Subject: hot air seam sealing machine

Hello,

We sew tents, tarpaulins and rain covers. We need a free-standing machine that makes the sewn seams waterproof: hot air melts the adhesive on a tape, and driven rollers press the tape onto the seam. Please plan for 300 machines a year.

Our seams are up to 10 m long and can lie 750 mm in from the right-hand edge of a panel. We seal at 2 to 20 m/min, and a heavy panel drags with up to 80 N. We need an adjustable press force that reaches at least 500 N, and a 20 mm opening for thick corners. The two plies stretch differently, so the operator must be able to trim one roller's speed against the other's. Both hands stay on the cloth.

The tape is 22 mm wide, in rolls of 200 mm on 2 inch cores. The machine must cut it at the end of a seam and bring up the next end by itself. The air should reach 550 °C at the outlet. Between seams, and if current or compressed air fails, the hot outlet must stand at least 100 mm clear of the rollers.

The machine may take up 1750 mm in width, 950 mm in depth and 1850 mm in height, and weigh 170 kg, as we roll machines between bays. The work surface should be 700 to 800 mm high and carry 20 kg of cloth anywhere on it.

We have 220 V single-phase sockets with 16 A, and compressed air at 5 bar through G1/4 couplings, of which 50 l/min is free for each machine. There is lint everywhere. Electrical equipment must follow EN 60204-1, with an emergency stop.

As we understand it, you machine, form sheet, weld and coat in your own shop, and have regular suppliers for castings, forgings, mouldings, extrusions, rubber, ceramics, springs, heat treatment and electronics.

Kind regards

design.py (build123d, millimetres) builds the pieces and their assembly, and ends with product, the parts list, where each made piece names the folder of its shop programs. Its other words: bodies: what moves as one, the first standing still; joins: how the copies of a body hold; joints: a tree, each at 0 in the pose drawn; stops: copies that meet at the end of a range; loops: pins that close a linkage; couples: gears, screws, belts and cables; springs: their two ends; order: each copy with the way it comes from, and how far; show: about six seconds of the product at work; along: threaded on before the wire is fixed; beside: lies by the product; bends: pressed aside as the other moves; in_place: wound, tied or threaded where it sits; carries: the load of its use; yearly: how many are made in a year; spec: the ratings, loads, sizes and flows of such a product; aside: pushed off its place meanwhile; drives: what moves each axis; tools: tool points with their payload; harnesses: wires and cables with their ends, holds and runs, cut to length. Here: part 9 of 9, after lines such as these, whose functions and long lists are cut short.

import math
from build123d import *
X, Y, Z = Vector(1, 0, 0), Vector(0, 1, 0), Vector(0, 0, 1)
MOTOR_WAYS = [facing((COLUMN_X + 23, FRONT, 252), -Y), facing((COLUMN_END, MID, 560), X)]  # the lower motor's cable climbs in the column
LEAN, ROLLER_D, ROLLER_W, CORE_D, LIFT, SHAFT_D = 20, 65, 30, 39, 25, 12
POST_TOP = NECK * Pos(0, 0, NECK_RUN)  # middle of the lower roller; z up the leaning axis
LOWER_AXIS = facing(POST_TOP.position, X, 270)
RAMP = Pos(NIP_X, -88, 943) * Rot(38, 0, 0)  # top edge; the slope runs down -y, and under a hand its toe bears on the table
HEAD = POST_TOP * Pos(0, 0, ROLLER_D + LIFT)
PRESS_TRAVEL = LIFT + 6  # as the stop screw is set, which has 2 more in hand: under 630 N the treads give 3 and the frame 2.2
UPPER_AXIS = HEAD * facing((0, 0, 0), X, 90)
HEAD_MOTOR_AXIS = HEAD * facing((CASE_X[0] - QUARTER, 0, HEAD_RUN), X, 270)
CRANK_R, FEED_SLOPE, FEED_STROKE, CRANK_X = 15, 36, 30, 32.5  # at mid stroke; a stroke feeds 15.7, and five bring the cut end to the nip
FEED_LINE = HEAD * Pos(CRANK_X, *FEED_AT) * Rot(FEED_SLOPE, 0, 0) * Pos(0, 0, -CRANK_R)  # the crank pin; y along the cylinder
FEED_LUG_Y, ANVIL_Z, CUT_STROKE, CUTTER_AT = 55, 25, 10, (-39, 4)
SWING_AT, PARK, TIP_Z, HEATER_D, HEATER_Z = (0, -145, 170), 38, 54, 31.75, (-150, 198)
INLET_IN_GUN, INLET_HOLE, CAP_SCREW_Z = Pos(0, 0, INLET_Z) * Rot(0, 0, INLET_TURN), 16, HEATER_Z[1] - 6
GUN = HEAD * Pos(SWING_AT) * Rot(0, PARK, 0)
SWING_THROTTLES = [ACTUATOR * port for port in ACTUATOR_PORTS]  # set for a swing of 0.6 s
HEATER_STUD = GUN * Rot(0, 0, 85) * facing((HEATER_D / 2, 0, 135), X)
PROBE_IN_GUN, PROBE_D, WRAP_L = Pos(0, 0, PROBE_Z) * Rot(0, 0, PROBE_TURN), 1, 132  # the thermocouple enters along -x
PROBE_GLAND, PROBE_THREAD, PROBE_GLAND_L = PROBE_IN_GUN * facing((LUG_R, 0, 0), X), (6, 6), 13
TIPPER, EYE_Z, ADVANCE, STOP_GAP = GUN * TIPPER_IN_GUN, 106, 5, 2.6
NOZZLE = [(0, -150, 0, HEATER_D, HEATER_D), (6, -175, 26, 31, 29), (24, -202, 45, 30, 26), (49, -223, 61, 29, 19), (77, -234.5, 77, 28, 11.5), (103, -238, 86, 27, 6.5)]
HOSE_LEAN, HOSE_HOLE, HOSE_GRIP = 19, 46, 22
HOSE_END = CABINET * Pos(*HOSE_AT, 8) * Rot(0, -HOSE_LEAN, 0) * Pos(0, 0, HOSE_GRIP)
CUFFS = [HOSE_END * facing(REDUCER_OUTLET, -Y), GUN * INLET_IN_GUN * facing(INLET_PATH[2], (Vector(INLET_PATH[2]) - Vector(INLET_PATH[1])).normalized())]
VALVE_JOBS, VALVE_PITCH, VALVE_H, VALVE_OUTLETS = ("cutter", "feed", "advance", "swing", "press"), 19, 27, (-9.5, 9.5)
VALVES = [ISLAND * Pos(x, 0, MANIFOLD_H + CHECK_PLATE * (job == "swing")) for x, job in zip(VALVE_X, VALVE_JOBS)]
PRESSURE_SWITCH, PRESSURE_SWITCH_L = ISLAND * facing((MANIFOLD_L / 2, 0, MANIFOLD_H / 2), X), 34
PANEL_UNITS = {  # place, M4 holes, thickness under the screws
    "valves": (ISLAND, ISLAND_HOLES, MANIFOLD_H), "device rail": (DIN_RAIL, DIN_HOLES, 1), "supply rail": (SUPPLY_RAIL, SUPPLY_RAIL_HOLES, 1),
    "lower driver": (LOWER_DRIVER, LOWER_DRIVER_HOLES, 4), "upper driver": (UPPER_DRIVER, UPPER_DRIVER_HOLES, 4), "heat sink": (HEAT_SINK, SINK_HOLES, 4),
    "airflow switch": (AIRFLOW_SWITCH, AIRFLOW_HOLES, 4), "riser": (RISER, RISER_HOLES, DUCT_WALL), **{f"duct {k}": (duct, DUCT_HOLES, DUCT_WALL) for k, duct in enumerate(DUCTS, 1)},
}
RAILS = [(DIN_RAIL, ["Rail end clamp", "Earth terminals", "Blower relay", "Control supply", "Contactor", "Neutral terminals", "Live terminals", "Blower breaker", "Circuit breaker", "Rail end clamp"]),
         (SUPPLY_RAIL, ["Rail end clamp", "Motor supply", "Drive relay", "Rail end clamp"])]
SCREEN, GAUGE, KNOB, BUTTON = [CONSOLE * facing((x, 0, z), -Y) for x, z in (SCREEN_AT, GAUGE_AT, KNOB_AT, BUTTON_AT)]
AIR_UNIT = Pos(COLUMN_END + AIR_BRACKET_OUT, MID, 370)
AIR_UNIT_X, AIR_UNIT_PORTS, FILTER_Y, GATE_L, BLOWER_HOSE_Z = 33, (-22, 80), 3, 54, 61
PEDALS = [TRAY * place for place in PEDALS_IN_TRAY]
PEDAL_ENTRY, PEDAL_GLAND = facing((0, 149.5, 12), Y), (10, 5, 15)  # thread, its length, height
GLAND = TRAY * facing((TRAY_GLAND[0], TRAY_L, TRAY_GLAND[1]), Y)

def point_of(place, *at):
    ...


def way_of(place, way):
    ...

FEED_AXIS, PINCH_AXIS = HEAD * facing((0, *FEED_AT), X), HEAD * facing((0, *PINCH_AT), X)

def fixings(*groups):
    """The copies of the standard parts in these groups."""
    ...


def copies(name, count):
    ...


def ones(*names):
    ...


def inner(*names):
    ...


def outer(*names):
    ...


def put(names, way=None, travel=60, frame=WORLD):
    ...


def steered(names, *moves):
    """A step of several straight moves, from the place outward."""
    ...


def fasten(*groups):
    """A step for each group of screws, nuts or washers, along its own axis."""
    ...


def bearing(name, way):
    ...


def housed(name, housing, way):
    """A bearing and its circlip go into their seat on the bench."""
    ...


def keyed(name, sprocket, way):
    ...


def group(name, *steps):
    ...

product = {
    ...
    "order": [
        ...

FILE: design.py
        *[put(f"Column grommet-{k}", Z, 10, place) for k, place in enumerate(MOTOR_WAYS, 1)],
        *fasten("frame stud", "foot stud"),
        # Post and lower drive
        group("upper post", put("Upper post-1"), put("Nut strip-1", -Z, 140)),
        group("post", put("Post flange-1"), put("Lower post-1", Z), put("Post step-1", Z), put("@upper post", Z), put("Post neck-1", Z)),
        put("@post", -Y, 150), *fasten("post washers", "post"),
        group("post shaft", put("Post shaft-1"), *keyed("post inner", "Sprocket-4", -X), *keyed("post outer", "Sprocket-3", X), *fasten("post left shaft clip")),
        housed("post left", "Bearing plate-2", X), put("@post left", -X), *fasten("bearing plate 2"), put("@post shaft", X, 110), *fasten("post end shaft clip"),
        housed("post right", "Bearing plate-1", -X), put("@post right", X), *fasten("bearing plate 1"),
        group("knee", put("Knee sprocket-1"), bearing("knee left", -X), put("Knee spacer-1", X), bearing("knee right", X), put("Knee stud-1", -X), *fasten("knee end")),
        put("@knee", -X), *fasten("knee stud"), {"put": ["Post chain-1"], "in_place": "threaded"}, put("Post hatch-1", X), *fasten("post hatch"),
        group("post head", put("Post head-1"), bearing("post head", X), *fasten("cheek dowels", "post head plugs")), put("@post head", Z, 45, POST_TOP), *fasten("post head"),
        group("lower roller", put("Roller core-1"), put("Roller tread-1", X)), put("@lower roller", Z, 60, POST_TOP),
        group("lower shaft", put("Lower roller shaft-1"), put(fixings("lower core key"), X, 6, LOWER_AXIS), bearing("cheek", X)), put("Roller sprocket-1", X), put("@lower shaft", X),
        put("Shaft end washer-1", -X, 12), *fasten("lower shaft end"),
        {"put": ["Neck chain-1"], "in_place": "threaded"},
        put("Post cheek-1", X), *fasten("cheek"),
        housed("stand", "Shaft stand-1", X), put("@stand", Z), *fasten("stand"),
        group("base shaft", put("Base shaft-1"), *keyed("motor end", "Sprocket-1", X)), put("@base shaft", X, 1000),
        housed("column", "Bearing plate-3", -X), put("@column", X), *fasten("bearing plate 3"), put(fixings("stand shaft clip"), -X, 70), *keyed("cross end", "Sprocket-2", -X),
        group("lower motor", put(ones("Lower motor", "Lower motor shaft")), put("Motor bracket-1", X), *fasten("lower motor"), put("Lower motor sprocket-1", X), *fasten("lower pinion")),
        put("@lower motor", Z), *fasten("motor bracket"), {"put": ones("Motor chain", "Cross chain"), "in_place": "threaded"},
        group("shaft cover", put("Shaft cover-1"), put("Shaft cover end-1", -X), put("Shaft cover stop-1", X), put("Chain hood-1", -Y)), put("@shaft cover", Z, 110), *fasten("shaft cover"),
        # Press head
        *fasten("housing dowels"), put("Head housing-1", -X), *fasten("housing", "housing bed"), put(ones("Guide rail", "Guide carriage"), -X), put(fixings("guide rail")[:1], -X),
        {**put(fixings("guide rail")[1:], -X), "aside": {"Guide carriage-1": way_of(HEAD, Z * -LIFT)}},
        put("Press slide-1", -X), *fasten("carriage", "nip stop", "nip stop nut"), put("Rod coupling-1", Z, 30, HEAD),
        group("cap", put("Head cap-1"), put(ones("Press cylinder", "Press rod"), Z, 30, HEAD), *fasten("press cylinder"), put("Reed switch-1", Z, 65, HEAD)),
        put("@cap", Z, 40, HEAD), *fasten("cap"), put(copies("Press throttle", 2), Y, 10, HEAD), put(copies("Tie mount", 3), Y, 10, HEAD), *fasten("head ties"),
        put("Tie mount-5", -X, 10), *fasten("tube tie"),
        put("Roller arm-1", -X), *fasten("roller arm"), put(inner("roller arm") + outer("roller arm"), -X, 40), put(fixings("roller arm bore clip"), -X, 30), *fasten("lid dowels"),
        group("upper shaft", put("Upper roller shaft-1"), *keyed("upper roller", "Sprocket-5", -X)), put("@upper shaft", -X, 80),
        group("arm lid", put("Roller arm lid-1"), bearing("arm lid", X)),
        group("upper motor", put("Upper motor plate-1"), put(ones("Upper motor", "Upper motor shaft"), -X), *fasten("upper motor"),
              put("Upper motor sprocket-1", X), *fasten("upper pinion")),
        put("@upper motor", -X), {"put": ["Head chain-1"], "in_place": "threaded"}, put("@arm lid", -X), *fasten("arm lid", "motor plate"),
        put(fixings("roller shim"), X, 40), put(fixings("upper core key"), X, 6, UPPER_AXIS),
        group("upper roller", put("Roller core-2"), put("Roller tread-2", X)), put("@upper roller", X, 40), put("Roller washer-1", X), *fasten("upper roller"),
        # Feeder and cutter
        group("feed roller", put("Feed roller core-1"), put("Feed roller tread-1", X), put("Feed clutch-1", X)),
        group("feeder cheek", put("Feeder cheek-1"), put("Feeder lug-1", X), put("Feed bush-2", -X, 10)),
        group("lever sleeve", put("Lever sleeve-1"), put("Edge guide-1", -X, 10), put("Edge guide-2", X, 10), *fasten("edge guides")),
        group("pinch lever", put("Pinch pin-1"), put("Pinch lever-1", -X), put("Pinch spacer-1", X), put("Pinch roller-1", X), put("Pinch collar-1", X, 10), *fasten("pinch collar"),
              put("Lever bush-1", -X, 10)),
        group("blade", put("Blade holder-1"), put("Moving blade-1", Z, 20, HEAD), *fasten("moving blade", "cutter guide")),
        group("feeder", put("Feeder frame-1"), put("Feed bush-1", -X, 25), put("Feed backstop-1", X, 60), put("Jet valve-1", -X, 10), *fasten("lever stop"),
              put("Fixed blade-1", -Z, 20, HEAD), *fasten("fixed blade"), put("@feed roller", X, 60), put("Feed shaft-1", X, 90),
              put("Feed shaft clip-1", -X, 20, FEED_AXIS),
              put("@feeder cheek", X), *fasten("feeder cheek"), put("Feed crank-1", X), *fasten("feed crank"), put("Feed clevis-1", Y, 17, FEED_LINE), put("Clevis pin-1", X),
              put(ones("Cutter cylinder", "Cutter rod"), -Z, 30, HEAD), *fasten("cutter"),
              put("@blade", -Y, 40, HEAD), *fasten("blade holder")),
        put("@feeder", -Y, 120, HEAD), *fasten("feeder"), put(ones("Feed cylinder", "Feed rod"), Y, 50, FEED_LINE), steered(fixings("feed elbows"), X * -5, way_of(FEED_LINE, Y * 120)),
        put("Pinch spring-1", -Y, 30, HEAD), put("@pinch lever", -Y, 40, HEAD), put("@lever sleeve", -Y, 30, HEAD), put("Lever spacer-1", X, 10),
        *fasten("lever pivot", "lever nut", "jet tee"),
        group("spring guide", put("Spring guide-1"), put(fixings("spring nut"), Y, 50, HEAD)), put("@spring guide", -Y, 45, HEAD), put("Tape jet pipe-1", -Y, 40, HEAD),
        # Swing unit and hot air gun
        group("reach slide", put("Reach slide-1"), put("Jack plate-1", -Z, 20, HEAD), *fasten("jack plate", "jack")), put("@reach slide", -Y, 40, HEAD), *fasten("reach slide"),
        group("actuator", put("Height slide-1"), put(ones("Swing actuator", "Swing shaft"), -Y, 20, HEAD), *fasten("actuator")),
        put("@actuator", -Y, 40, HEAD), *fasten("height slide"), *[put(f"Throttle-{k}", Z, 6, place) for k, place in enumerate(SWING_THROTTLES, 3)],
        put("Swing key-1", Z, 6, GUN), put("Swing yoke-1", -Y, 30, HEAD), *fasten("yoke"),
        group("fused lead", put("Thermal fuse-1"), put("Butt splice-1", -Z, 10, GUN), put("Live lead-1", -Z, 10, GUN), put("Butt splice-2", Z, 10, GUN), put("Live lead-2", Z, 10, GUN)),
        group("element", put("Element core-1"), {"put": ["Heating coil-1"], "in_place": "threaded"}, put("Neutral lead-1", Z, 10, GUN), put("@fused lead", Z, 10, GUN),
              put("Element tie rod-1", Z, 350, GUN), put("Element bead-1", -Z, 12, GUN), *fasten("element foot"), put("Element spacer-1", Z, 180, GUN),
              put("Element block-1", Z, 25, GUN), *fasten("element head", "element lock nut"), put("Element seal-1", Z, 30, GUN), put("Heater terminals-1", Z, 10, GUN), *fasten("element terminals")),
        group("heater", put("Heater tube-1"), put("Heater inlet-1", -X, 20, GUN * INLET_IN_GUN), put("Heater stud-1", Z, 10, HEATER_STUD), put("Heater clamp-1", -Z, 230, GUN), put("Nozzle-1", -Z, 20, GUN),
              put("Nozzle screw-1", Y, 10, GUN), put("Thermocouple gland-1", Z, 10, GUN * PROBE_GLAND),
              *fasten("heater clamp", "earth nut", "heater earth", "nozzle stop nut", "nozzle stop"), put("Heater liner-1", Z, 350, GUN), put("@element", Z, 345, GUN),
              put("Thermocouple-1", X, 36, GUN * PROBE_IN_GUN), {"put": ["Heater wrap-1"], "in_place": "wound"}, {"put": ["Nozzle wrap-1"], "in_place": "wound"}),
        put("@heater", -Y, 60, GUN), *fasten("left trunnion", "right trunnion"),
        group("advance", put("Advance bracket-1"), put("Advance stop-1", X, 20, GUN), *fasten("advance stop"), put(ones("Advance cylinder", "Advance rod"), X, 50, GUN),
              put("Rod eye-1", Z, 20, TIPPER), put(copies("Throttle", 2), -Y, 10, TIPPER), put("Heat guard-1", -Z, 20, TIPPER), *fasten("advance cylinder")),
        put("@advance", -Y, 150, GUN), *fasten("advance bracket", "rod eye"),
        group("waste pipe", put("Waste air pipe-1"), put("Waste pipe stay-1", X), put(copies("Guard post", 2), -X, 20)), put("@waste pipe", Y, 5, HEAD), *fasten("waste pipe"),
        put("Pipe guard-1", -X), *fasten("pipe guard"),
        # Reel and lamp
        group("reel arm", put("Reel arm-1"), put("Tape guide rod-1", X, 20)), put("@reel arm", -X, 20), *fasten("reel arm"), put("Reel spindle-1", X), put("Reel stud-1", X, 15), *fasten("reel spindle"),
        put("Tape guide collar-1", X, 120), put("Tape guide collar-2", X, 100), *fasten("collar 1", "collar 2"), put("Tape bar-1", Z, 16, HEAD),
        *[step for k, way in ((1, -X), (2, X)) for step in (group(f"reel half {k}", put(f"Reel hub-{k}"), put(f"Reel disc-{k}", way)), put(f"@reel half {k}", X, 120))],
        put("Reel brake washer-1", X, 90), put("Reel spring-1", X, 90), put(ones("Reel nut", "Reel nut lever"), X, 80),
        group("lamp", put(ones("Lamp base", "Lamp neck", "Lamp head")), put("Lamp magnet-1", -Z, 10)), put("@lamp", X, 20),
        # Blower, air unit, cabinet and console
        *fasten("foot stud nut"), put(copies("Blower mount", 4), Z), put("Blower-1", Z), *fasten("blower", "blower earth"), put("Inlet filter-1", X), put("Outlet elbow-1", X), put("Relief valve-1", Y),
        put(ones("Gate valve", "Valve wheel"), Z), put("Hose tail-1", Z), group("hose", put("Blower hose-1"), put("Hose clip-1", -Z, 30)), put("@hose", Z, 30),
        put(ones("Air service unit", "Air unit knob", "Air unit gauge", "Air gauge bezel"), X), *fasten("air unit"), put("Air coupling-1", -Y), put(fixings("air unit outlet"), Y, 9),
        group("valves", put("Valve manifold-1"), put("Check valve-1", X, 10), put(copies("Solenoid valve", len(VALVES)), X, 10), *fasten("valve screws", "swing valve screws"),
              put("Pressure switch-1", Z, 10, PRESSURE_SWITCH),
              *fasten("manifold inlet", "silencers", *[f"{job} valve" for job in VALVE_JOBS])),
        group("panel", put("Mounting plate-1"), put(ones("Device rail", "Short rail"), X), *fasten("device rail", "supply rail"),
              *[put(name, Y, 250) for name in [*ones(*RAILS[0][1][:-1]), "Rail end clamp-2", "Rail end clamp-3", "Motor supply-1", "Drive relay-1", "Rail end clamp-4"]],
              put("@valves", X, 120), put(ones("Lower driver", "Upper driver", "Relay heat sink", "Airflow switch", "Riser duct") + copies("Cross duct", 3), X, 130),
              *fasten(*[name for name in PANEL_UNITS if "rail" not in name]), put("Heater relay-1", X), *fasten("heater relay", "board standoffs"), put("Control board-1", X), *fasten("board")),
        group("cabinet", put("Cabinet back-1"), put("Cabinet floor-1", -Z), put("Cabinet top-1", Z), put("Cabinet front-1", -Y), put(copies("Hinge pin half", 2), Y), put("Door stop-1", Y), *fasten("floor stud", "wall stud"),
              put(copies("Standoff", 4), X), *fasten("standoffs"), steered("@panel", X * 12, Y * -20, X * 150), *fasten("mounting plate"),
              put("Pedal socket-1", -Y), put("Socket nut-1", Y, 20), steered("Cabinet fan-1", Y * -22, X * 120), put("Fan filter frame-1", Y, 30), *fasten("fan"), steered(fixings("fan nuts"), Y * -5, X * 120), put("Fan filter cover-1", Y, 30),
              steered(ones("Main switch", "Main switch shaft"), Y * -40, X * 60), put("Main switch plate-1", Y), *fasten("main switch"), put("Main switch handle-1", Y),
              put(ones("Dump valve", "Dump valve knob"), -Z, 25), *fasten("cord gland", "cord gland nut", "floor gland", "floor gland nuts"), put("Door switch-1", X), *fasten("door switch"), put("Louvre mat-1", Y, 30), put(copies("Tie base", 2), Y, 30)),
        steered("@cabinet", Z * 45, X * 100), *fasten("cabinet"), put("Pedal plug-1", -Y), put(copies("Tie base", 4)[2:], X),
        group("reducer", put("Hose reducer-1"), put("Hose cuff-1", Z, 20, CUFFS[0]), put("Cuff clip-1", Z, 20, CUFFS[0])),
        put("Hose clip-2", Z, 16, HOSE_END), steered("@reducer", way_of(HOSE_END, Z * (HOSE_GRIP + 2)), way_of(HOSE_END, X * 90)), put("Hose cuff-2", Z, 20, CUFFS[1]), put("Cuff clip-2", Z, 20, CUFFS[1]),
        put("Console pad-1", Z),
        group("console", put("Console panel-1"), put("Console case-1", Z, 120)), put("@console", Z), steered(fixings("console"), Z * 36, Y * 120),
        put(ones("Touch screen", "Screen glass"), -Y), steered(copies("Screen clip", 2), Y * 40, Z * 16, Y * 80),
        put(ones("Pressure gauge", "Gauge dial", "Gauge hand", "Gauge window"), -Y), *fasten("gauge"),
        group("regulator", put("Pressure regulator-1"), *fasten("regulator inlet", "regulator outlet")), put("@regulator", Y, 150), put("Regulator nut-1", -Y), *fasten("gauge line"),
        put(ones("Stop button body", "Stop button"), -Y), put("Button nut-1", Y, 110), steered(copies("Tie base", 6)[4:], Z * 24, Y * 60),
        # The wiring goes in, and is closed up
        put("Heater cap-1", Z, 40, GUN), *fasten("heater cap front", "heater cap rear"), put("Cord clamp-1", Y, 25, GUN), *fasten("cord clamp", "heater stud nut"),
        *fasten("frame stud nut", "floor stud nut", "wall stud nut"), steered(copies("Duct lid", 3), X * 7, Y * -25, X * 80), put("Riser lid-1", X, 80),
        group("door", put("Cabinet door-1"), put(copies("Hinge socket half", 2), Y), *fasten("door stud"), put(ones("Latch case", "Latch button", "Latch handle"), X), *fasten("latch"),
              put("Latch cam-1", -X, 10), *fasten("latch cam", "door stud nut"), put("Door magnet-1", -X)),
        steered("@door", Z * 22, Y * 6.2, X * 60),
        group("motor cover", put("Motor cover-1"), put("Motor cover end-1", -X), put("Motor cover end-2", X), put("Motor cover floor-1", -Z),
              put("Blind grommet-1", -X, 10), put("Blind grommet-2", X, 10)),
        put("Console back-1", Y), *fasten("console back"), put("@motor cover", -Y, 160), *fasten("motor cover top", "motor cover foot"),
        # Table, ramp and pedals
        group("left bracket", put("Left table bracket-1"), put("Left bracket web-1", -X)), put("@left bracket", -Y),
        group("right bracket", put("Right table bracket-1"), put("Right bracket web-1", X)), put("@right bracket", -Y), *fasten("bracket washers", "table brackets"),
        group("rails", put("Table rail-1"), put(copies("Table end rail", 2), Z), put("Table rail-2", Z)),
        group("table", put("Table board-1"), put("Table laminate-1", Z), *fasten("table inserts"), put("@rails", -Z), *fasten("table rails")),
        put("@table", -Y, 320), *fasten("table"),
        group("ramp", put("Ramp-1"), put("Ramp stay-1", -Z, 30, RAMP)), put("@ramp", -Y, 20, POST_TOP), *fasten("ramp top", "ramp foot"),
        put("Pedal tray-1", Z), put(copies("Tray foot", 4), -Z, 10), put("Tray gland-1", Z, 20, GLAND), put("Gland nut-1", -Z, 20, GLAND), put("Tie mount-4", Z), put(fixings("tray tie"), Z),
        *[group(f"pedal {k}", put([f"Pedal {part}-{k}" for part in ("base", "treadle", "pin")]), put(f"Pedal gland-{k}", Z, 30, pedal * PEDAL_ENTRY))
          for k, pedal in enumerate(PEDALS, 1)],
        put("@pedal 1", Z, 80), put("@pedal 2", Z, 80), put(fixings("pedals"), Z, 80),
    ],
    "show": [
        {"move": {"left pedal": 4.5, "press": PRESS_TRAVEL}, "seconds": 0.7},
        {"move": {"right pedal": 4.5, "nozzle swing": PARK}, "seconds": 0.8},
        {"move": {"nozzle advance": ADVANCE}, "seconds": 0.3},
        {"move": {"lower roller": -720, "upper roller": 720, "reel": 240}, "seconds": 2.2, "steady": True},
        {"move": {"right pedal": 0, "nozzle advance": 0, "cutter": CUT_STROKE}, "seconds": 0.4},
        {"move": {"nozzle swing": 0, "cutter": 0}, "seconds": 0.8},
        {"move": {"left pedal": 0, "press": 0, "tape feed": FEED_STROKE / 2}, "seconds": 0.6},
        {"move": {"tape feed": -FEED_STROKE / 2, "feed overrun": 90}, "seconds": 0.3},
        {"move": {"tape feed": 0}, "seconds": 0.2},
    ],
    "spec": {
        "size": [1575, 830, 1640],
        "grams": 150000,
        "volts": 220,
        "watts": 3000,
        "hot": {"Heating coil-1": 900, "Nozzle-1": 600, "Heater wrap-1": 200, "Nozzle wrap-1": 350, "Waste air pipe-1": 290},  # with air of 700 C
        "flows": [{"of": "air", "bar": 0.13, "in": point_of(CUFFS[1], 0, 0, -3), "out": point_of(GUN * Pos(0, *NOZZLE[-1][:2]) * Rot(NOZZLE[-1][2], 0, 0), 0, 0, 3), "bore": 2}],
        "work": [{"drive": "press", "by": "fluid", "out": "press", "travel": PRESS_TRAVEL, "newtons": 600, "rated": 628}],
        "loads": [{"on": "Roller tread-1", "newtons": 630, "way": way_of(HEAD, -Z), "at": point_of(POST_TOP, 0, 0, ROLLER_D / 2)}],
        "mates": [["Motor bracket-1", "NEMA 34 mount"], ["Upper motor plate-1", "NEMA 23 mount", HEAD_MOTOR_AXIS.position, -X],
                  ["Console panel-1", "22 hole", BUTTON.position, -Y], ["Air service unit-1", "G1/4 port", point_of(AIR_UNIT, AIR_UNIT_X, AIR_UNIT_PORTS[0], 0), -Y]],
    },
}
